Builders of small assembly machines need a low pneumatic parallel gripper with two jaws. It picks up light, often oily metal parts where there is little height under the tooling. It works full shifts in a clean, dry indoor cell. The jaws must move in step, so that the part is centred. Sometimes one finger meets a clamped part first, and the gripper must survive that at full pressure.

The host locates it on a 16 mm spigot, under 2 mm high. It bolts on with two M5 screws 45 mm apart, reaching up to 10 mm in, either from below or from either side at 7.5 mm above the base. Each finger bolts on with two M5 screws, 20 mm apart across the gripper and 44 mm above the base. The user's magnetic switches need a T-slot in each side: 5 mm neck, 7 mm inside, lips 1.2 mm thick, 3.8 mm total depth. One side needs room for a marking.

The maker is a small builder of handling components. It has CNC machining, and suppliers for sheet work, castings, mouldings, extrusions, heat treatment, coatings and catalogue parts.

| Target | Value |
|---|---|
| Travel, both jaws together | 24 mm |
| Grip at the jaws, both added | 98 N at 6 bar, 49 N at 3 bar |
| Part held by friction (0.1) at 6 bar | 0.25 kg |
| Finger length above the jaws | up to 40 mm |
| Time for one stroke at 6 bar | 0.03 s |
| Vertical load on a jaw | 24 N |
| Moments on a jaw about the travel, crosswise and vertical axes | 2.5, 11 and 6.5 N m |
| Air | 3 to 7 bar, two M5 ports at one end |
| Length × width × height, without fingers | at most 100 × 55 × 55 mm |
| Mass, without fingers | at most 500 g |
| Volume | 600 a year |

**Design reasoning**

**What the height leaves**

Height is the tight limit. Host screws reaching 10 mm in need about 11 mm of floor. The finger screws sit at 44 mm, so the housing should end near 36 mm. The usual layout puts a cylinder under the jaws. With a 16 mm bore and 2 mm of metal above it, that reaches 29 mm and leaves 7 mm for jaw feet and their hold-down. In line on a 100 mm body, each jaw could also be only (100 − 24)/2 = 38 mm long, which is short for an 11 N m tipping moment.

So I make the jaws the cylinders. Two blocks lie side by side in a channel, each with a blind bore in both ends, and they slide over four fixed pistons. Drive and guide share the same 19 mm of height, and each block can be 58 mm long.

The 3 bar grip sets the bore. A 16 mm bore has 201 mm² and gives 60 N at 3 bar. I estimate 25 N of drag from a jaw's two seals, still to be tested, which leaves 35 N. Guide friction at 0.2 takes that to about 29 N, against the 24.5 N needed per jaw. A 12 mm bore gives 34 N, less about 19 N of drag, and fails. A 20 mm bore needs jaws about 23 mm square; two of them and two 5.5 mm walls make 57 mm, over the width limit.

Two pistons, with one jaw dragging the other, would be simpler. At 3 bar that is one thrust of 60 N less 25 N for two seals: 35 N for both jaws against 49 N. I keep four.

**Holding the jaws down**

The floor is 12.5 mm thick and the bore axes lie at 22 mm. Each jaw has an upright plate, 8 mm thick and 37.5 mm wide, that passes over its neighbour so that the gripping faces stand squarely opposite. The plates need the middle of the channel open, so a lid could only hold the jaws at their ends. I make those ends part of the covers, as roofs 14.5 mm long and 4.5 mm thick. They exceed the 12 mm travel, so a jaw's end always stays at least 2.5 mm underneath, and an open plate still clears the roof by 0.4 mm.

The 11 N m moment lifts a jaw's end with 11,000/56.8 = 194 N. After the chamfers that bears on about 35 mm², or 6 MPa. The roof's root sees 194 × 13.3/(19 × 4.5²/6) = 40 MPa.

The blocked finger is worse. Each jaw pushes 141 N at 7 bar, and the link adds the second thrust to the first, so one finger takes 282 N. At a 40 mm fingertip this lifts the jaw with (141 × 68 + 141 × 80)/56.8, about 370 N, and puts 77 MPa in the roof. The plate's root sees 282 × 58.6/(18.9 × 8²/6) = 82 MPa. Against the yield of 7075-T6, about 500 MPa, both are low, but 7 mm of the plate's 8 mm root stands over the bore, where the metal thins to 1.4 mm, so the jaw needs a proof load.

Yaw of 6.5 N m presses a jaw's end on the wall with 113 N. Behind the switch slot the wall is only 5.5 − 3.8 = 1.7 mm thick. If all of that load landed at the jaw's top edge and 20 mm of wall carried it, the skin would see about 150 MPa. Roll of 2.5 N m gives about 140 N over the jaw's 18 mm of bearing width.

The slideway is hard-anodised aluminium on itself, greased, with 0.07 mm of play a face before coating and 0.04 mm after. Channel, jaws and roofs are held to ±0.01 mm. The piston heads are 15.7 mm in the 16 mm bore, so the slideway carries the side load and only the seals touch the bores.

**Keeping them in step**

A rack and pinion would need teeth in the blocks, where the bores leave about 1.4 mm of wall. Only the 14 mm web between the bores is solid, and 12 mm of travel leaves less than one module 1 tooth spare. A forked link sunk in the floor needs just one pin in each web.

The pins run 12.5 mm from the hinge. On the bore axes, at 9.5 mm, the forks would cut into the seat of the 15 mm bearing; at 12.5 mm there is 2.2 mm of steel between them. The link swings 25.6° each way, and the pins move 1.4 mm outward in the open forks.

With one jaw blocked at the end of travel, each fork carries 141/cos 25.6° = 156 N. The link's torque is 2.2 N m and the bearing takes 313 N. A 696 bearing has a static rating near 0.5 kN, to be confirmed with the supplier. Line contact on the 5 mm pin reaches about 800 MPa, so the link is hardened 42CrMo4. In normal gripping it carries only the difference between the jaws.

**Getting the air across**

Opening moves the jaws opposite ways, so each port must feed one piston at its own end and the diagonal one at the far end. Both ports must be at one end. Two 3.7 mm galleries run through the floor, and the port cover takes air straight into them and up to its pistons. In the end cover two cross drillings swap the sides. Seven pressed steel balls close the drilled mouths. The galleries pass 0.85 mm under the link's pocket, which is enough at 7 bar: even a flat strip would see only 0.7 × 3.7²/(2 × 0.85²) = 7 MPa.

A stroke fills 2 × 201 × 12 = 4.8 cm³. In 0.03 s through a 2.5 mm passage that averages 33 m/s, so the passages should not limit the speed.

There is no wiring inside. A 4 × 2 mm magnet in each jaw's flank passes behind the switch slot. The ports sit 4.5 mm above the base, so a fitting wider than 9 mm fouls a host plate that runs on past that end, and the fitting's stud may be only 4.5 mm long.

**Making and assembling 600**

Body, covers and jaws are milled from 7075-T6 and hard anodised. An extruded channel would still need every sliding face milled, so at 600 a year a die gains little. The pistons are turned from 6061-T6. The link is laser cut from plate, bored and slotted, hardened and ground. Bearing, dowels, magnets, O-rings, balls and M3 × 12 screws are bought, and so are the check valve and two throttles that are to come with each gripper, which aren't in the model yet.

The hinge pin is pressed into the floor, then the link with its bearing goes on. The jaws are paired by width. Because each plate overhangs the other block, they are laid together from the side and lowered as a pair, with their pins entering the forks. Each cover arrives with its pistons and seals fitted, and four screws hold it. A pilot centres it in the floor and its roof clocks it between the walls, so after a seal change it returns to the same place. The label goes on last.

The M3 screws are preloaded to 1,100/(0.2 × 3), about 1,830 N. The blocked finger adds 370 × 13.3/31 = 159 N to the upper pair, and the piston under pressure on that cover 141 × 22/31 = 100 N.

**Check against the brief**

- Travel: met, 70 − 58 = 12 mm a jaw, 24 mm together.
- Grip: about 157 N at 6 bar and 58 N at 3 bar by estimate; to be tested, because seal drag decides it.
- Part weight: at the tip of 40 mm fingers I expect 62 N a jaw at 6 bar, which holds 12 N against 2.5 N; to be tested with the grip.
- Stroke time: to be tested.
- Vertical load, moments and a blocked 40 mm finger: to be tested. The static stresses above are low, but fatigue at the sharp corners of the slots and roofs has to be worked out, with thicker walls or rounded corners if it governs. Before release the jaw under its plate needs the proof load, the bearing's rating is to be confirmed, and slideway wear over full shifts, still unknown, needs an endurance run.
- Host, finger, switch and port interfaces: met. The recess is 16 H7 × 2 mm; the host's M5 threads are 45 mm apart and 10 mm deep, at 7.5 mm in the sides; the fingers' are 20 mm apart at 44 mm. The T-slots have a 5 mm neck, 7 mm inside, 1.2 mm lips and 3.8 mm depth, and both M5 ports are at one end. Sealing from 3 to 7 bar is to be tested.
- Size: met, 90 × 49 × 50 mm against 100 × 55 × 55 mm, label included.
- Mass: met, about 420 g against 500 g. The same body in steel would take it past 500 g.
- Volume: the methods suit 600 a year, but machining hours aren't worked out yet; not costed.
- Marking: room is met, with a blank 38 × 15 mm label. On the plain side it would stand 0.2 mm proud of a mounting face, so it lies in a recess 0.3 mm deep.

Grip is lost when the air fails, and a part that drops or flies from a moving gripper can hurt someone. So each gripper is to come with a bought pilot-operated check valve, which the user fits in the line to the shutting port, close to the gripper, and pilots from the opening line. It has a hand vent to free a caught part or finger. How long it holds, and the stroke time with it in the line, are to be tested before release.

Some weak spots remain. The slideway has no wipers, so it suits only clean cells. The jaws stop metal to metal on the covers, so heavy fingers need throttled air. Two one-way throttles are to come in the box for this, one for each hose. The instructions must say to close them until the jaws land without a knock, which lengthens the stroke time. The heaviest finger that still allows 0.03 s has to be worked out; if the buyer, still to be asked, needs heavier ones, the covers need buffers.

design.py (build123d, millimetres) builds the pieces and their assembly, and ends with product, the parts list, where each made piece names the folder of its shop programs. Its other words: bodies: what moves as one, the first standing still; joins: how the copies of a body hold; joints: a tree, each at 0 in the pose drawn; stops: copies that meet at the end of a range; loops: pins that close a linkage; order: each copy with the way it comes from, and how far; show: about six seconds of the product at work; stands: false if it is held, hung or bolted down; mounted: what a wall, door or bench holds; along: threaded on before the wire is fixed; yearly: how many are made in a year; spec: the ratings, loads, sizes and flows of such a product; drives: what moves each axis; tools: tool points with their payload.

FILE: design.py
"""Pneumatic parallel gripper, 16 mm bore, 24 mm stroke.

The jaws are the cylinders: they slide over four pistons that stand on the
covers, and a forked link in the floor keeps them in step. The body's channel
and the covers' roofs guide the jaws; the pistons only seal.
X is the jaw travel, Z rises from the base; the ports are at -X.
"""
from math import atan, copysign, degrees, hypot, pi, radians, sqrt, tan

from build123d import *


# Housing
WIDTH = 49
HEIGHT = 36
BODY_LENGTH = 70
WALL = 5.5
CHANNEL = WIDTH - 2 * WALL
COVER_THICK = 10
COVER_RELIEF = 0.2  # the covers stand back from the base and the sides, so that only the body bears on the host
COVER_WIDTH = WIDTH - 2 * COVER_RELIEF
ROOF_LENGTH = 14.5  # longer than the stroke, so that both ends of a jaw stay under a roof
CORNER = 0.5  # chamfer of the long edges
EDGE = 0.3  # chamfer of the end faces and the jaws
MOUTH = 0.2  # chamfer of holes and slots

# Cylinders
BORE = 16  # H7, honed to Ra 0.4 or finer after anodising
STROKE = 12  # of each jaw
AXIS_Y = CHANNEL / 4
AXIS_Z = 22  # level with the switch slots
BORE_DEPTH = 22
BORE_LEAD, BORE_LEAD_ANGLE = 0.5, 20  # lead-in for the seal

# Slideway and jaws
SLIDE = CHANNEL / 2  # the square that each jaw runs in
FLOOR_Z = AXIS_Z - SLIDE / 2
ROOF_Z = FLOOR_Z + SLIDE  # the roofs hold the jaws down, and take the fingers' pull and tipping moment
PLAY = 0.07  # at the floor, the roofs, the walls and between the jaws; anodising leaves 0.04
SLIDE_TOLERANCE = 0.01  # each way, on the channel, the jaws' section, the roofs and the places of pilots, seats and bores
JAW_LENGTH = BODY_LENGTH - STROKE  # the covers are the stops
JAW_OUTER = -SLIDE / 2 + PLAY  # flanks and height, from the bore's axis
JAW_INNER = SLIDE / 2 - PLAY / 2
JAW_HALF = SLIDE / 2 - PLAY
PLATE_THICK = 8
PLATE_WIDTH = 37.5
PLATE_TOP = 50
PLATE_RELIEF = 0.3  # over the neighbouring jaw
GAP = 21
GAP_SHUT = 0.2
PLATE_X = (GAP_SHUT + STROKE) / 2  # gripping face, from the jaw's middle
JAW_X = GAP / 2 - PLATE_X  # jaw A, from the middle of its stroke
FINGER_PITCH, FINGER_Z = 20, 44  # ISO metric M5, through
MAGNET_D, MAGNET_THICK, MAGNET_X = 4, 2, 4
MAGNET_SEAT_D, MAGNET_SEAT_DEPTH = 4.1, 2.4

# Each cover is centred by a pilot in the end of the floor, and clocked by its roof between the walls
PILOT_SEAT_D, PILOT_SEAT_DEPTH, PILOT_Z = 8, 3, FLOOR_Z / 2  # H7, left bare
PILOT_D, PILOT_LENGTH = PILOT_SEAT_D - 0.05, 2.5  # anodising leaves 0.02 of play
ROOF_WIDTH = CHANNEL - 0.09  # anodising leaves 0.03 of play

# Threads: diameter, pitch, tap drill
M3 = (3, 0.5, 2.5)
M5 = (5, 0.8, 4.2)
DRILL_POINT = 118

# Faces towards the host
MOUNT_PITCH, MOUNT_Z = 45, 7.5  # ISO metric M5, in both sides
MOUNT_DEPTH = 10
BASE_DRILL_DEPTH = 11.3  # flat-bottomed, under the same threads in the base
SPIGOT_D, SPIGOT_DEPTH = 16, 2  # centring recess, ISO 286 H7
PORT_Z = 4.5  # ISO metric M5 air ports
PORT_DEPTH = 4.5  # for the stud of a push-in fitting

# T-slot for the magnetic switches
SLOT_END, SLOT_STEP = 30, -3.5  # centres of its round ends and of the entry's inner end
SLOT_WIDTH, SLOT_NECK = 7, 5
SLOT_DEPTH, SLOT_LIP = 3.8, 1.2

# Screws, ISO 4762 M3 x 12 in A2-70, tightened to 1.1 N m with medium thread locker
SCREW_LENGTH, HEAD_D, HEAD_HEIGHT, SOCKET, SOCKET_DEPTH = 12, 5.5, 3, 2.5, 1.6
SCREW_HOLE, COUNTERBORE, COUNTERBORE_DEPTH = 3.4, 6.5, 3.2
SCREW_THREAD_DEPTH = 7.5
LOW_SCREWS = [(side * 20, PORT_Z) for side in (-1, 1)]
HIGH_SCREWS = [(side * (COVER_WIDTH - HEAD_D) / 2, 31) for side in (-1, 1)]  # their heads lie flush with the cover's sides

# Pistons
PISTON_D = BORE - 0.3  # the head has more room than the jaw has play, so only the seal touches the bore
PISTON_LENGTH, WAIST_D = 22, 14
FOOT_LENGTH, HEAD_LENGTH, PISTON_LEAD = 2, 7, 0.4
GROOVE_D, GROOVE_WIDTH, GROOVE_Z = 12.4, 2.65, 18.5  # squeezes the seal by a tenth
HOLE_OFFSET = 4  # of the screw, and of the air hole opposite it
SEAT_D, SEAT_DEPTH = 16, 1.5  # H7, left bare: it centres the piston, and the screw clocks it
FOOT_D = SEAT_D - 0.03  # h7; anodising leaves 0.02 of play
SEAL = (12, 2)  # bore and cord
SEAL_FITTED = ((GROOVE_D + BORE) / 2 - SEAL[1], SEAL[1])  # stretched a little, and pressed alike on the groove and the bore
FOOT_RING, FOOT_RING_SEAT = (3, 1.5), 6.2
GALLERY_RING, GALLERY_RING_SEAT = (4, 1.5), 7.3
RING_SEAT_DEPTH = 1.2  # squeezes both face seals by a fifth

# Each piston on its cover: y of its axis, and the way (y, z) from there to its screw
PORT_PISTONS = [(-AXIS_Y, (0, 1)), (AXIS_Y, (0, 1))]
END_PISTONS = [(-AXIS_Y, (0, -1)), (AXIS_Y, (1, 0))]

# Air passages; x counts from a cover's inner face
GALLERIES = [(side * AXIS_Y, PORT_Z) for side in (-1, 1)]
GALLERY_D = 3.7  # drilled from both ends
AIR_D, CROSS_D = 2.5, 3
PORT_RISER_X = 3.5
FEED_PAST = 0.6  # a feed's full size ends this far behind its riser's axis
CROSS_X, CROSS_LOW_Z = 5, 9.5
CROSS_HIGH_Z = AXIS_Z + HOLE_OFFSET
CROSS_SHORT = 0.5  # a cross drilling's full size ends inside its riser, this far before the axis
RISER_BALL, RISER_SEAT_DEPTH = 3, 2.4
CROSS_BALL, CROSS_SEAT_DEPTH = 3.5, 2.9
BALL_PRESS = 0.03  # each plug seals on this interference, and is wetted with anaerobic sealant
PORT_RISERS = [(y, AXIS_Z - HOLE_OFFSET) for y, _ in GALLERIES]  # y and top
END_RISERS = [(-AXIS_Y, CROSS_LOW_Z), (AXIS_Y - HOLE_OFFSET, AXIS_Z), (AXIS_Y, CROSS_HIGH_Z)]
CROSSINGS = [(AXIS_Y - HOLE_OFFSET, CROSS_LOW_Z), (AXIS_Y, CROSS_HIGH_Z)]  # y of the riser it meets, and z

# Link, its 696 bearing (shielded, C3 clearance for the pressed outer ring) and its hardened dowels
BEARING_BORE, BEARING_D, BEARING_WIDTH = 6, 15, 5
INNER_RING_D, OUTER_RING_BORE, SHIELD_BORE, SHIELD_RECESS = 8.9, 12.5, 9.1, 0.3
LINK_D, LINK_WIDTH, LINK_THICK, LINK_ARM = 35, 21, 4.5, 12.5
BEARING_Z = FLOOR_Z - 0.1 - BEARING_WIDTH
POCKET_D, BOSS_D, BOSS_HEIGHT = 36, 8.5, 0.2  # the boss carries the inner ring only
HINGE_PIN_LENGTH, HINGE_PRESS = 10, 0.03  # h6, pressed down flush with the centring recess's floor
PIN_D, PIN_LENGTH, PIN_DEPTH = 5, 16, 11  # ISO 8734 m6
PIN_DRILL, PIN_DRILL_DEPTH = 4.8, 12
PIN_PRESS = 0.02
BEARING_PRESS = 0.015  # the middle of an N6 seat; tighter would take up the bearing's play
PIN_HOME = PIN_DEPTH + PIN_D / 10 - (PIN_D - PIN_DRILL) / 2  # a link pin's chamfer stops on the reamer's step
FORK_WIDTH, FORK_ROOT = PIN_D + 0.04, LINK_ARM - 0.3
LINK_ANGLE = degrees(atan(JAW_X / LINK_ARM))
LINK_SWING = degrees(atan(STROKE / 2 / LINK_ARM))

# Label, unprinted
LABEL_LENGTH, LABEL_HEIGHT, LABEL_THICK, LABEL_Z = 38, 15, 0.2, 8.8
LABEL_RECESS, LABEL_ROOM = 0.3, 0.2  # depth, which keeps the label below the mounting face, and room all round

ON_BASE = (Align.CENTER, Align.CENTER, Align.MIN)


def point_length(d):
    """How far a drill's point runs ahead of its full diameter."""
    return d / 2 / tan(radians(DRILL_POINT / 2))


def tapped(thread, depth):
    """The steps of a blind tapped hole: the thread, and its tap drill 1.5 pitches deeper."""
    d, pitch, drill = thread
    return (d, depth), (drill, depth + 1.5 * pitch)


def screw_holes(pistons):
    return [(y + HOLE_OFFSET * dy, AXIS_Z + HOLE_OFFSET * dz) for y, (dy, dz) in pistons]


def air_holes(pistons):
    return [(y - HOLE_OFFSET * dy, AXIS_Z - HOLE_OFFSET * dz) for y, (dy, dz) in pistons]


def facing(point, way):
    """A work plane on a face, looking out of it."""
    return Plane(origin=point, z_dir=way).location


class SteppedHole(BasePartObject):
    """A hole under the work plane in steps of (diameter, depth), with a chamfered mouth and a drill's point."""

    def __init__(self, *steps, mouth=0.0, angle=45, point=True):
        radius, depth = steps[0][0] / 2, mouth / tan(radians(angle))
        outline = [(0, 0), (radius + mouth, 0)]
        for number, (d, end) in enumerate(steps):
            if number or mouth:
                outline.append((d / 2, depth))
            outline.append((d / 2, end))
            depth = end
        outline.append((0, depth + point * point_length(steps[-1][0])))
        section = Face(Wire.make_polygon([(r, 0, -z) for r, z in outline]))
        super().__init__(Solid.revolve(section, 360, Axis.Z), mode=Mode.SUBTRACT)


def make_body():
    end, side = BODY_LENGTH / 2, WIDTH / 2
    with BuildPart() as body:
        with BuildSketch(Plane.YZ) as section:
            Rectangle(WIDTH, HEIGHT, align=(Align.CENTER, Align.MIN))
            chamfer(section.vertices(), CORNER)
            with Locations((0, FLOOR_Z)):
                Rectangle(CHANNEL, HEIGHT, align=(Align.CENTER, Align.MIN), mode=Mode.SUBTRACT)
            chamfer(section.vertices().group_by(Axis.Y)[-1].sort_by(Axis.X)[1:3], EDGE)
        extrude(amount=end, both=True)
        chamfer([edge for face in body.faces().filter_by(Axis.X) for edge in face.edges()], EDGE)

        # A switch slot and two mounting threads in each side, alike when turned end for end
        for way in (-1, 1):
            wall = Plane(origin=(0, way * side, AXIS_Z), x_dir=(-way, 0, 0), z_dir=(0, way, 0))
            with BuildSketch(wall):
                SlotCenterToCenter(2 * SLOT_END, SLOT_NECK)
                with Locations(((SLOT_STEP - SLOT_END) / 2, 0)):
                    SlotCenterToCenter(SLOT_END + SLOT_STEP, SLOT_WIDTH)
            extrude(amount=-SLOT_DEPTH, mode=Mode.SUBTRACT)
            chamfer(body.faces().sort_by(Axis((0, 0, 0), (0, way, 0)))[-1].inner_wires()[0].edges(), MOUTH)
            with BuildSketch(wall.offset(-SLOT_LIP)):
                SlotCenterToCenter(2 * SLOT_END, SLOT_WIDTH)
            extrude(amount=SLOT_LIP - SLOT_DEPTH, mode=Mode.SUBTRACT)
            with Locations(wall.location), Locations((0, MOUNT_Z - AXIS_Z)), GridLocations(MOUNT_PITCH, 0, 2, 1):
                SteppedHole(*tapped(M5, MOUNT_DEPTH), mouth=EDGE)

        # Recess for the label
        with BuildSketch(Plane(origin=(0, -side, LABEL_Z), x_dir=(1, 0, 0), z_dir=(0, -1, 0))):
            SlotOverall(LABEL_LENGTH + 2 * LABEL_ROOM, LABEL_HEIGHT + 2 * LABEL_ROOM)
        extrude(amount=-LABEL_RECESS, mode=Mode.SUBTRACT)

        # Pocket for the link, with the boss and the hole of the hinge pin
        with BuildSketch(Plane.XY.offset(FLOOR_Z)):
            Circle(POCKET_D / 2)
        extrude(amount=BEARING_Z - BOSS_HEIGHT - FLOOR_Z, mode=Mode.SUBTRACT)
        with Locations((0, 0, BEARING_Z - BOSS_HEIGHT)):
            Cylinder(BOSS_D / 2, BOSS_HEIGHT, align=ON_BASE)
        chamfer(body.edges().filter_by(GeomType.CIRCLE).filter_by(lambda e: e.radius > POCKET_D / 2 - 1).sort_by(Axis.Z)[-1], EDGE)
        with Locations((0, 0, BEARING_Z)):
            SteppedHole((BEARING_BORE - HINGE_PRESS, BEARING_Z), mouth=EDGE, point=False)

        # Base: centring recess and two mounting threads
        with Locations(Plane.XY.rotated((180, 0, 0)).location):
            SteppedHole((SPIGOT_D, SPIGOT_DEPTH), mouth=EDGE, point=False)
            with GridLocations(MOUNT_PITCH, 0, 2, 1):
                SteppedHole((M5[0], MOUNT_DEPTH), (M5[2], BASE_DRILL_DEPTH), mouth=EDGE, point=False)

        # Galleries through the floor, their ring seats, and the pilots' seats and the threads for the covers
        with BuildSketch(Plane.YZ):
            with Locations(GALLERIES):
                Circle(GALLERY_D / 2)
        extrude(amount=end, both=True, mode=Mode.SUBTRACT)
        for way in (-1, 1):
            with Locations([facing((way * end, y, z), (way, 0, 0)) for y, z in GALLERIES]):
                SteppedHole((GALLERY_RING_SEAT, RING_SEAT_DEPTH), point=False)
            with Locations(facing((way * end, 0, PILOT_Z), (way, 0, 0))):
                SteppedHole((PILOT_SEAT_D, PILOT_SEAT_DEPTH), mouth=EDGE, point=False)
            with Locations([facing((way * end, y, z), (way, 0, 0)) for y, z in LOW_SCREWS + HIGH_SCREWS]):
                SteppedHole(*tapped(M3, SCREW_THREAD_DEPTH), mouth=MOUTH)
    return body.part


def cover_blank(pistons, riser_x, risers):
    """What both covers share: the inner face lies at x = 0 and the roof points to -X."""
    outside = Plane.YZ.offset(COVER_THICK)
    with BuildPart() as cover:
        with BuildSketch(Plane.YZ) as section:
            with Locations((0, COVER_RELIEF)):
                Rectangle(COVER_WIDTH, HEIGHT - COVER_RELIEF, align=(Align.CENTER, Align.MIN))
            chamfer(section.vertices(), CORNER)
        extrude(amount=COVER_THICK)
        inner, outer = cover.faces().filter_by(Axis.X).sort_by(Axis.X)
        chamfer(outer.edges() + inner.edges().filter_by_position(Axis.Z, 0, HEIGHT - CORNER / 4), EDGE)

        # Roof
        with BuildSketch(Plane.YZ) as roof:
            with Locations((0, ROOF_Z)):
                Rectangle(ROOF_WIDTH, HEIGHT - ROOF_Z, align=(Align.CENTER, Align.MIN))
            chamfer(roof.vertices(), EDGE)
        extrude(amount=-ROOF_LENGTH)
        chamfer(cover.faces().sort_by(Axis.X)[0].edges(), EDGE)

        # Pilot
        with BuildSketch(Plane.YZ):
            with Locations((0, PILOT_Z)):
                Circle(PILOT_D / 2)
        extrude(amount=-PILOT_LENGTH)
        chamfer(cover.edges().filter_by(GeomType.CIRCLE).sort_by(Axis.X)[0], EDGE)

        # The upper screws sit in notches that open to the sides, with chamfered rims and lips
        notches = [(copysign(COVER_WIDTH / 2, y), z) for y, z in HIGH_SCREWS]
        with BuildSketch(outside):
            with Locations(notches):
                SlotCenterToCenter(HEAD_D, COUNTERBORE)
                with GridLocations(0, COUNTERBORE, 1, 2):
                    RegularPolygon(EDGE, 4)
        extrude(amount=-COUNTERBORE_DEPTH, mode=Mode.SUBTRACT)
        with BuildSketch(outside.offset(-MOUTH)):
            with Locations(notches):
                SlotCenterToCenter(HEAD_D, COUNTERBORE)
        extrude(amount=MOUTH, taper=-45, mode=Mode.SUBTRACT)
        with Locations([facing((COVER_THICK, y, z), (1, 0, 0)) for y, z in HIGH_SCREWS]):
            SteppedHole((SCREW_HOLE, COVER_THICK), point=False)
        with Locations([facing((COVER_THICK, y, z), (1, 0, 0)) for y, z in LOW_SCREWS + screw_holes(pistons)]):
            SteppedHole((COUNTERBORE, COUNTERBORE_DEPTH), (SCREW_HOLE, COVER_THICK), mouth=MOUTH, point=False)

        # Piston seats, the feeds to the galleries and the piston feet, and the risers between them
        with Locations([facing((0, y, AXIS_Z), (-1, 0, 0)) for y, _ in pistons]):
            SteppedHole((SEAT_D, SEAT_DEPTH), mouth=EDGE, point=False)
        with Locations([facing((0, y, z), (-1, 0, 0)) for y, z in GALLERIES + air_holes(pistons)]):
            SteppedHole((AIR_D, riser_x + FEED_PAST))
        for y, top in risers:
            with Locations(facing((riser_x, y, COVER_RELIEF), (0, 0, -1))):
                SteppedHole((RISER_BALL - BALL_PRESS, RISER_SEAT_DEPTH), (AIR_D, top - COVER_RELIEF), mouth=MOUTH)
    return cover.part


def make_port_cover():
    blank = cover_blank(PORT_PISTONS, PORT_RISER_X, PORT_RISERS)
    with BuildPart() as cover:
        add(blank)
        with Locations([facing((COVER_THICK, y, z), (1, 0, 0)) for y, z in GALLERIES]):
            SteppedHole(*tapped(M5, PORT_DEPTH), (AIR_D, COVER_THICK), mouth=EDGE, point=False)
    return cover.part


def make_end_cover():
    """Two cross drillings take each gallery's air to the piston on the other side."""
    blank = cover_blank(END_PISTONS, CROSS_X, END_RISERS)
    with BuildPart() as cover:
        add(blank)
        for y, z in CROSSINGS:
            with Locations(facing((CROSS_X, -COVER_WIDTH / 2, z), (0, -1, 0))):
                SteppedHole((CROSS_BALL - BALL_PRESS, CROSS_SEAT_DEPTH), (CROSS_D, COVER_WIDTH / 2 + y - CROSS_SHORT), mouth=MOUTH)
    return cover.part


def make_jaw():
    """The origin is the middle of the bores' axis; the plate overhangs towards +Y."""
    with BuildPart() as jaw:
        with BuildSketch(Plane.YZ) as section:
            with Locations((JAW_OUTER, 0)):
                Rectangle(JAW_INNER - JAW_OUTER, 2 * JAW_HALF, align=(Align.MIN, Align.CENTER))
            chamfer(section.vertices(), EDGE)
        extrude(amount=JAW_LENGTH / 2, both=True)
        chamfer([edge for face in jaw.faces().filter_by(Axis.X) for edge in face.edges()], EDGE)

        # Plate, on a square-edged root, and relieved where it passes over the other jaw
        with Locations((PLATE_X, JAW_OUTER, 0)):
            Box(PLATE_THICK, JAW_INNER - JAW_OUTER, JAW_HALF, align=Align.MIN)
        with BuildSketch(Plane.XY.offset(JAW_HALF)) as plate:
            with Locations((PLATE_X, AXIS_Y)):
                Rectangle(PLATE_THICK, PLATE_WIDTH, align=(Align.MIN, Align.CENTER))
            chamfer(plate.vertices(), EDGE)
        extrude(amount=PLATE_TOP - AXIS_Z - JAW_HALF)
        chamfer(jaw.faces().sort_by(Axis.Z)[-1].edges(), EDGE)
        with Locations((PLATE_X, JAW_INNER, JAW_HALF)):
            Box(PLATE_THICK, SLIDE, PLATE_RELIEF, align=Align.MIN, mode=Mode.SUBTRACT)

        # Finger threads, chamfered on both faces
        for x, way in ((PLATE_X, -1), (PLATE_X + PLATE_THICK, 1)):
            with Locations([facing((x, AXIS_Y + side * FINGER_PITCH / 2, FINGER_Z - AXIS_Z), (way, 0, 0)) for side in (-1, 1)]):
                SteppedHole((M5[0], PLATE_THICK), mouth=EDGE, point=False)

        # Bores, link pin and magnet
        with Locations([facing((way * JAW_LENGTH / 2, 0, 0), (way, 0, 0)) for way in (-1, 1)]):
            SteppedHole((BORE, BORE_DEPTH), mouth=BORE_LEAD, angle=BORE_LEAD_ANGLE, point=False)
        with Locations(facing((0, AXIS_Y - LINK_ARM, -JAW_HALF), (0, 0, -1))):
            SteppedHole((PIN_D - PIN_PRESS, PIN_DEPTH), (PIN_DRILL, PIN_DRILL_DEPTH), mouth=EDGE)
        with Locations(facing((MAGNET_X, JAW_OUTER, 0), (0, -1, 0))):
            SteppedHole((MAGNET_SEAT_D, MAGNET_SEAT_DEPTH), mouth=EDGE, point=False)
    return jaw.part


def piston_outline():
    """Radius and height from the foot up, without the seal's groove."""
    foot, waist, head, neck = FOOT_D / 2, WAIST_D / 2, PISTON_D / 2, PISTON_LENGTH - HEAD_LENGTH
    return [(foot - EDGE, 0), (foot, EDGE), (foot, FOOT_LENGTH), (waist, FOOT_LENGTH + foot - waist), (waist, neck - head + waist), (head, neck),
            (head, PISTON_LENGTH - PISTON_LEAD), (head - PISTON_LEAD, PISTON_LENGTH)]


def make_piston():
    """The foot stands on z = 0, with the screw's thread at +X and the air hole at -X."""
    with BuildPart() as piston:
        with BuildSketch(Plane.XZ):
            Polygon((0, 0), *piston_outline(), (0, PISTON_LENGTH), align=None)
            with Locations((GROOVE_D / 2, GROOVE_Z)):
                Rectangle(BORE / 2, GROOVE_WIDTH, align=(Align.MIN, Align.CENTER), mode=Mode.SUBTRACT)
        revolve(axis=Axis.Z)
        with Locations(facing((HOLE_OFFSET, 0, 0), (0, 0, -1))):
            SteppedHole(*tapped(M3, SCREW_THREAD_DEPTH), mouth=MOUTH)
        with Locations(facing((-HOLE_OFFSET, 0, 0), (0, 0, -1))):
            SteppedHole((FOOT_RING_SEAT, RING_SEAT_DEPTH), (AIR_D, PISTON_LENGTH), point=False)
    return piston.part


def make_link():
    """A disc with two flats and a fork at each end of Y."""
    with BuildPart() as link:
        with BuildSketch():
            Circle(LINK_D / 2)
            Rectangle(LINK_WIDTH, LINK_D + 1, mode=Mode.INTERSECT)
            with GridLocations(0, 2 * FORK_ROOT + LINK_ARM, 1, 2):
                SlotCenterToCenter(LINK_ARM, FORK_WIDTH, rotation=90, mode=Mode.SUBTRACT)
            Circle((BEARING_D - BEARING_PRESS) / 2, mode=Mode.SUBTRACT)
        extrude(amount=LINK_THICK)
        chamfer(link.faces().sort_by(Axis.Z)[-1].edges(), EDGE)
    return link.part


def make_label():
    with BuildPart() as label:
        with BuildSketch():
            SlotOverall(LABEL_LENGTH, LABEL_HEIGHT)
        extrude(amount=LABEL_THICK)
    return label.part


def make_screw():
    with BuildPart() as screw:
        Cylinder(HEAD_D / 2, HEAD_HEIGHT, align=ON_BASE)
        Cylinder(M3[0] / 2, SCREW_LENGTH, align=(Align.CENTER, Align.CENTER, Align.MAX))
        ends = screw.edges().filter_by(GeomType.CIRCLE).sort_by(Axis.Z)
        chamfer([ends[0], ends[-1]], EDGE)
        with BuildSketch(Plane.XY.offset(HEAD_HEIGHT)):
            RegularPolygon(SOCKET / 2, 6, major_radius=False)
        extrude(amount=-SOCKET_DEPTH, mode=Mode.SUBTRACT)
    return screw.part


def make_pin(d, length):
    with BuildPart() as pin:
        Cylinder(d / 2, length, align=ON_BASE)
        chamfer(pin.edges().filter_by(GeomType.CIRCLE), d / 10)
    return pin.part


def make_inner_ring():
    with BuildPart() as ring:
        Cylinder(INNER_RING_D / 2, BEARING_WIDTH, align=ON_BASE)
        Hole(BEARING_BORE / 2)
    return ring.part


def make_outer_ring():
    """With the balls and their two shields."""
    with BuildPart() as ring:
        Cylinder(BEARING_D / 2, BEARING_WIDTH, align=ON_BASE)
        Hole(OUTER_RING_BORE / 2)
        with Locations((0, 0, BEARING_WIDTH / 2)):
            Cylinder(OUTER_RING_BORE / 2, BEARING_WIDTH - 2 * SHIELD_RECESS)
        Hole(SHIELD_BORE / 2)
    return ring.part


def make_o_ring(bore, cord):
    with BuildPart() as ring:
        Torus((bore + cord) / 2, cord / 2)
    return ring.part


def make_ball(d):
    with BuildPart() as ball:
        Sphere(d / 2)
    return ball.part


def make_magnet():
    with BuildPart() as magnet:
        Cylinder(MAGNET_D / 2, MAGNET_THICK, align=ON_BASE)
        chamfer(magnet.edges().filter_by(GeomType.CIRCLE), MOUTH)
    return magnet.part


def ball_depth(ball, passage, seat_depth):
    """Depth of the centre of a ball that is pressed home against the step in its passage."""
    return seat_depth - sqrt(ball**2 - passage**2) / 2


PORT_END = Location((-BODY_LENGTH / 2, 0, 0), (0, 0, 180))
FAR_END = Location((BODY_LENGTH / 2, 0, 0))
JAW_A = Location((JAW_X, -AXIS_Y, AXIS_Z))
JAW_B = Location((0, 0, 0), (0, 0, 180)) * JAW_A
ENDS = [(PORT_END, PORT_PISTONS, PORT_RISER_X, PORT_RISERS), (FAR_END, END_PISTONS, CROSS_X, END_RISERS)]
PISTONS = [end * Plane((SEAT_DEPTH, y, AXIS_Z), x_dir=(0, *way), z_dir=(-1, 0, 0)).location for end, pistons, _, _ in ENDS for y, way in pistons]

if __name__ == "__main__":
    body, port_cover, end_cover = make_body(), make_port_cover(), make_end_cover()
    jaw, piston, link, label = make_jaw(), make_piston(), make_link(), make_label()
    screw, magnet = make_screw(), make_magnet()
    hinge_pin, link_pin = make_pin(BEARING_BORE, HINGE_PIN_LENGTH), make_pin(PIN_D, PIN_LENGTH)
    inner_ring, outer_ring = make_inner_ring(), make_outer_ring()
    seal, foot_ring, gallery_ring = make_o_ring(*SEAL_FITTED), make_o_ring(*FOOT_RING), make_o_ring(*GALLERY_RING)
    riser_plug, cross_plug = make_ball(RISER_BALL), make_ball(CROSS_BALL)
    head_x = COVER_THICK - COUNTERBORE_DEPTH
    riser_plug_z = COVER_RELIEF + ball_depth(RISER_BALL, AIR_D, RISER_SEAT_DEPTH)
    cross_plug_y = ball_depth(CROSS_BALL, CROSS_D, CROSS_SEAT_DEPTH) - COVER_WIDTH / 2
    pin_place = Location((0, AXIS_Y - LINK_ARM, PIN_HOME - JAW_HALF - PIN_LENGTH))
    magnet_place = facing((MAGNET_X, JAW_OUTER + MAGNET_SEAT_DEPTH, 0), (0, -1, 0))

    assembly = Compound(children=[
        Location((0, 0, 0)) * body,  # Body-1
        PORT_END * port_cover,  # Port cover-1
        FAR_END * end_cover,  # End cover-1
        JAW_A * jaw,  # Jaw-1
        JAW_B * jaw,  # Jaw-2
        Location((0, 0, BEARING_Z + (BEARING_WIDTH - LINK_THICK) / 2), (0, 0, LINK_ANGLE)) * link,  # Link-1
        Location((0, 0, SPIGOT_DEPTH)) * hinge_pin,  # Hinge pin-1
        Location((0, 0, BEARING_Z)) * inner_ring,  # Bearing inner ring-1
        Location((0, 0, BEARING_Z)) * outer_ring,  # Bearing outer ring-1
        *[place * pin_place * link_pin for place in (JAW_A, JAW_B)],  # Link pin
        *[place * magnet_place * magnet for place in (JAW_A, JAW_B)],  # Magnet
        *[place * piston for place in PISTONS],  # Piston
        *[place * Location((0, 0, GROOVE_Z)) * seal for place in PISTONS],  # Piston seal
        *[place * Location((-HOLE_OFFSET, 0, RING_SEAT_DEPTH / 2)) * foot_ring for place in PISTONS],  # Foot ring
        *[end * facing((-RING_SEAT_DEPTH / 2, y, z), (1, 0, 0)) * gallery_ring for end in (PORT_END, FAR_END) for y, z in GALLERIES],  # Gallery ring
        *[end * facing((head_x, y, z), (1, 0, 0)) * screw for end, pistons, _, _ in ENDS for y, z in screw_holes(pistons)],  # Piston screw
        *[end * facing((head_x, y, z), (1, 0, 0)) * screw for end in (PORT_END, FAR_END) for y, z in LOW_SCREWS + HIGH_SCREWS],  # Cover screw
        *[end * Location((x, y, riser_plug_z)) * riser_plug for end, _, x, risers in ENDS for y, _ in risers],  # Riser plug
        *[FAR_END * Location((CROSS_X, cross_plug_y, z)) * cross_plug for _, z in CROSSINGS],  # Cross plug
        Location((0, LABEL_RECESS - WIDTH / 2, LABEL_Z), (90, 0, 0)) * label,  # Label-1
    ])

# Ratings
BAR, BAR_MOST = 6, 7
THRUST, THRUST_MOST = (round(bar / 10 * pi * BORE**2 / 4) for bar in (BAR, BAR_MOST))  # N on each jaw: what fingers, parts and guards must bear
GRIP_PER_BAR = 8.14  # N on each jaw: the least that is promised at the plates, after friction and a margin
STROKE_SECONDS = 0.03
FINGER_MOST = 40
AXIAL_FORCE = 24  # N
MOMENT_X, MOMENT_Y, MOMENT_Z = 2500, 11000, 6500  # N mm on a jaw
FINGER_TIP = [GAP / 2, 0, PLATE_TOP + FINGER_MOST]
FINGER_ARM = FINGER_TIP[2] - AXIS_Z

SHUT, OPEN = -STROKE / 2 - JAW_X, STROKE / 2 - JAW_X
LEFT, RIGHT, UP, DOWN, NEAR, FAR = [-1, 0, 0], [1, 0, 0], [0, 0, 1], [0, 0, -1], [0, -1, 0], [0, 1, 0]
BLACK = "#3f4043 anodised aluminium"


def copies(name, *numbers):
    return [f"{name}-{number}" for number in numbers]


def put(names, way, travel):
    return {"put": names, "from": way, "travel": travel}


def piston_steps(number, inward, outward):
    """A piston takes its two greased seals, is pushed into its seat and is screwed tight."""
    return [{"group": f"piston {number}", "steps": [
                {"put": copies("Piston", number)},
                {"put": copies("Piston seal", number), "in_place": "opened"},  # a closed ring, stretched over the head into its groove
                put(copies("Foot ring", number), outward, 5)]},
            put([f"@piston {number}"], inward, 20),
            put(copies("Piston screw", number), outward, 20)]


def jaw_steps(number, flank):
    return {"group": f"jaw {number}", "steps": [
        {"put": copies("Jaw", number)}, put(copies("Link pin", number), DOWN, 15), put(copies("Magnet", number), flank, 5)]}


def air(port_y, way, jaw_y, jaw_x):
    """From a port to the floor of the bore in one end of a jaw."""
    return {"of": "air", "bar": BAR_MOST, "bore": 2,
            "in": [1 - BODY_LENGTH / 2 - COVER_THICK, port_y, PORT_Z],
            "out": [jaw_x + way * (JAW_LENGTH / 2 - BORE_DEPTH + 1), jaw_y, AXIS_Z]}


product = {
    "name": "Pneumatic parallel gripper, 16 mm bore",
    "yearly": 600,
    "pieces": {
        "Body": {"folder": "body", "material": "aluminium 7075-T6", "finish": BLACK},
        "Port cover": {"folder": "port_cover", "material": "aluminium 7075-T6", "finish": BLACK},
        "End cover": {"folder": "end_cover", "material": "aluminium 7075-T6", "finish": BLACK},
        "Jaw": {"folder": "jaw", "material": "aluminium 7075-T6", "finish": BLACK},
        "Piston": {"folder": "piston", "material": "aluminium 6061-T6", "finish": "anodised aluminium"},
        "Link": {"folder": "link", "material": "alloy steel 42CrMo4", "finish": "blackened steel"},
        "Label": {"folder": "label", "material": "PET", "finish": "#3a3f3b plastic"},
        "Hinge pin": {"bought": f"hardened dowel pin {BEARING_BORE} h6 x {HINGE_PIN_LENGTH}", "material": "bearing steel 100Cr6", "finish": "steel", "grams": 2.2},
        "Link pin": {"bought": f"hardened dowel pin ISO 8734 {PIN_D} m6 x {PIN_LENGTH}", "material": "bearing steel 100Cr6", "finish": "steel", "grams": 2.4},
        "Bearing inner ring": {"bought": "BEARING 696"},
        "Bearing outer ring": {"bought": "BEARING 696"},
        "Magnet": {"bought": f"MAGNET {MAGNET_D}x{MAGNET_THICK}"},
        "Piston seal": {"bought": f"ORING {SEAL[0]}x{SEAL[1]}", "material": "rubber NBR"},
        "Foot ring": {"bought": f"ORING {FOOT_RING[0]}x{FOOT_RING[1]}", "material": "rubber NBR"},
        "Gallery ring": {"bought": f"ORING {GALLERY_RING[0]}x{GALLERY_RING[1]}", "material": "rubber NBR"},
        "Piston screw": {"bought": f"ISO4762 M3x{SCREW_LENGTH}", "finish": "stainless steel"},
        "Cover screw": {"bought": f"ISO4762 M3x{SCREW_LENGTH}", "finish": "stainless steel"},
        "Riser plug": {"bought": f"BALL {RISER_BALL}"},
        "Cross plug": {"bought": f"BALL {CROSS_BALL}"},
    },
    "bodies": {
        "frame": ["Body-1"],
        "jaw A": ["Jaw-1", "Link pin-1", "Magnet-1"],
        "jaw B": ["Jaw-2", "Link pin-2", "Magnet-2"],
        "link": ["Link-1", "Bearing outer ring-1"],
    },
    # The bearing's inner ring is a push fit on the hinge pin, shut in between the boss and the jaws.
    "joins": [
        ["Hinge pin-1", "Body-1", "press"],
        ["Bearing outer ring-1", "Link-1", "press"],
        *[[f"Link pin-{n}", f"Jaw-{n}", "press"] for n in (1, 2)],
        *[[f"Magnet-{n}", f"Jaw-{n}", "glue"] for n in (1, 2)],
        *[[plug, "Port cover-1", "press"] for plug in copies("Riser plug", 1, 2)],
        *[[plug, "End cover-1", "press"] for plug in copies("Riser plug", 3, 4, 5) + copies("Cross plug", 1, 2)],
        ["Label-1", "Body-1", "glue"],
    ],
    "joints": [
        {"name": "jaw A", "type": "slide", "on": "frame", "moves": "jaw A", "at": [JAW_X, -AXIS_Y, AXIS_Z], "axis": RIGHT, "range": [SHUT, OPEN]},
        {"name": "link", "type": "hinge", "on": "frame", "moves": "link", "at": [0, 0, BEARING_Z + BEARING_WIDTH / 2], "axis": UP,
         "range": [-LINK_SWING - LINK_ANGLE, LINK_SWING - LINK_ANGLE]},
        {"name": "jaw B", "type": "slide", "on": "frame", "moves": "jaw B", "at": [-JAW_X, AXIS_Y, AXIS_Z], "axis": LEFT, "range": [SHUT, OPEN]},
    ],
    "loops": [
        {"between": ["link", name], "type": "slot", "at": [way * JAW_X, -way * LINK_ARM, BEARING_Z + BEARING_WIDTH / 2], "axis": UP,
         "along": [JAW_X / hypot(JAW_X, LINK_ARM), -LINK_ARM / hypot(JAW_X, LINK_ARM), 0]}
        for name, way in (("jaw A", 1), ("jaw B", -1))
    ],
    "stops": [
        {"joint": "jaw A", "at": SHUT, "between": ["Jaw-1", "Port cover-1"]},
        {"joint": "jaw A", "at": OPEN, "between": ["Jaw-1", "End cover-1"]},
        {"joint": "jaw B", "at": SHUT, "between": ["Jaw-2", "End cover-1"]},
        {"joint": "jaw B", "at": OPEN, "between": ["Jaw-2", "Port cover-1"]},
    ],
    # The supply is air alone, 3 to 7 bar from the host's 5/2 valve; nothing inside is electric.
    # The port at -Y opens: it feeds Piston-2 in jaw A and, across the end cover, Piston-4 in jaw B.
    # The port at +Y shuts: it feeds Piston-1 in jaw B and, across the end cover, Piston-3 in jaw A.
    # Each jaw is a double-acting cylinder of its own, and the one valve works both.
    "drives": [{"joint": joint, "by": [jaw, piston], "rated": THRUST, "peak": THRUST_MOST, "speed": STROKE / STROKE_SECONDS}
               for joint, piston, jaw in (("jaw A", "Piston-2", "Jaw-1"), ("jaw B", "Piston-4", "Jaw-2"))],
    "tools": [{"on": "Jaw-1", "at": [GAP / 2, 0, FINGER_Z], "payload_kg": 0.25}],
    "order": [
        {"put": ["Body-1"]},
        put(["Hinge pin-1"], UP, 40),
        {"group": "link", "steps": [{"put": ["Link-1"]}, put(["Bearing inner ring-1", "Bearing outer ring-1"], UP, 10)]},
        put(["@link"], UP, 40),
        # The jaws are paired by width and greased. Each plate overhangs the other jaw, so the two are laid together from the side.
        {"group": "jaws", "steps": [jaw_steps(1, NEAR), {"put": ["@jaw 1"]}, jaw_steps(2, FAR), put(["@jaw 2"], FAR, 45)]},
        put(["@jaws"], UP, 40),
        put(copies("Gallery ring", 1, 2), LEFT, 5),
        {"group": "port end", "steps": [
            {"put": ["Port cover-1"]},
            put(copies("Riser plug", 1, 2), DOWN, 6),
            *piston_steps(1, RIGHT, LEFT), *piston_steps(2, RIGHT, LEFT)]},
        put(["@port end"], LEFT, 30),
        put(copies("Cover screw", 1, 2, 3, 4), LEFT, 20),
        put(copies("Gallery ring", 3, 4), RIGHT, 5),
        {"group": "far end", "steps": [
            {"put": ["End cover-1"]},
            put(copies("Riser plug", 3, 4, 5), DOWN, 6),
            put(copies("Cross plug", 1, 2), NEAR, 6),
            *piston_steps(3, LEFT, RIGHT), *piston_steps(4, LEFT, RIGHT)]},
        put(["@far end"], RIGHT, 30),
        put(copies("Cover screw", 5, 6, 7, 8), RIGHT, 20),
        put(["Label-1"], NEAR, 5),
    ],
    "show": [{"move": {"jaw A": to, "jaw B": to}, "seconds": seconds}
             for to, seconds in ((OPEN, 0.6), (SHUT, 1.4), (OPEN, 1.4), (SHUT, 0.7), (OPEN, 0.7), (SHUT, 0.6), (0, 0.6))],
    "stands": False,
    "mounted": ["Body-1"],
    "spec": {
        "size": [BODY_LENGTH + 2 * COVER_THICK, WIDTH, PLATE_TOP],
        "grams": 420,
        "mates": [["Body-1", "M5"], ["Jaw-1", "M5"], ["Jaw-2", "M5"], ["Port cover-1", "M5"]],
        # Thrust and grip of both jaws together, which the link adds up
        "work": [{"drive": "jaw A", "by": "fluid", "out": "jaw B", "travel": STROKE, "newtons": round(2 * GRIP_PER_BAR * BAR), "rated": 2 * THRUST}],
        "loads": [
            {"in": "Jaw-1", "bar": BAR_MOST},
            {"in": "Jaw-2", "bar": BAR_MOST},
            {"on": "Jaw-1", "newtons": AXIAL_FORCE, "way": UP, "at": [GAP / 2, 0, FINGER_Z]},
            {"on": "Jaw-1", "newtons": round(MOMENT_X / FINGER_ARM), "way": FAR, "at": FINGER_TIP},
            *[{"on": "Jaw-1", "newtons": round(MOMENT_Y / FINGER_ARM), "way": way, "at": FINGER_TIP} for way in (RIGHT, LEFT)],
            {"on": "Jaw-1", "newtons": round(MOMENT_Z / FINGER_MOST), "way": FAR, "at": [JAW_X + FINGER_MOST, 0, FINGER_Z]},
            {"on": "Jaw-1", "newtons": THRUST_MOST, "way": RIGHT, "at": FINGER_TIP},
            {"on": "Jaw-2", "newtons": THRUST_MOST, "way": LEFT, "at": [-GAP / 2, 0, FINGER_TIP[2]]},
            {"on": "Jaw-1", "newtons": 2 * THRUST_MOST, "way": RIGHT, "at": FINGER_TIP},  # one finger meets a clamped part, and takes the thrust of both jaws
        ],
        "flows": [
            air(-AXIS_Y, -1, -AXIS_Y, JAW_X), air(-AXIS_Y, 1, AXIS_Y, -JAW_X),
            air(AXIS_Y, -1, AXIS_Y, -JAW_X), air(AXIS_Y, 1, -AXIS_Y, JAW_X),
        ],
    },
}
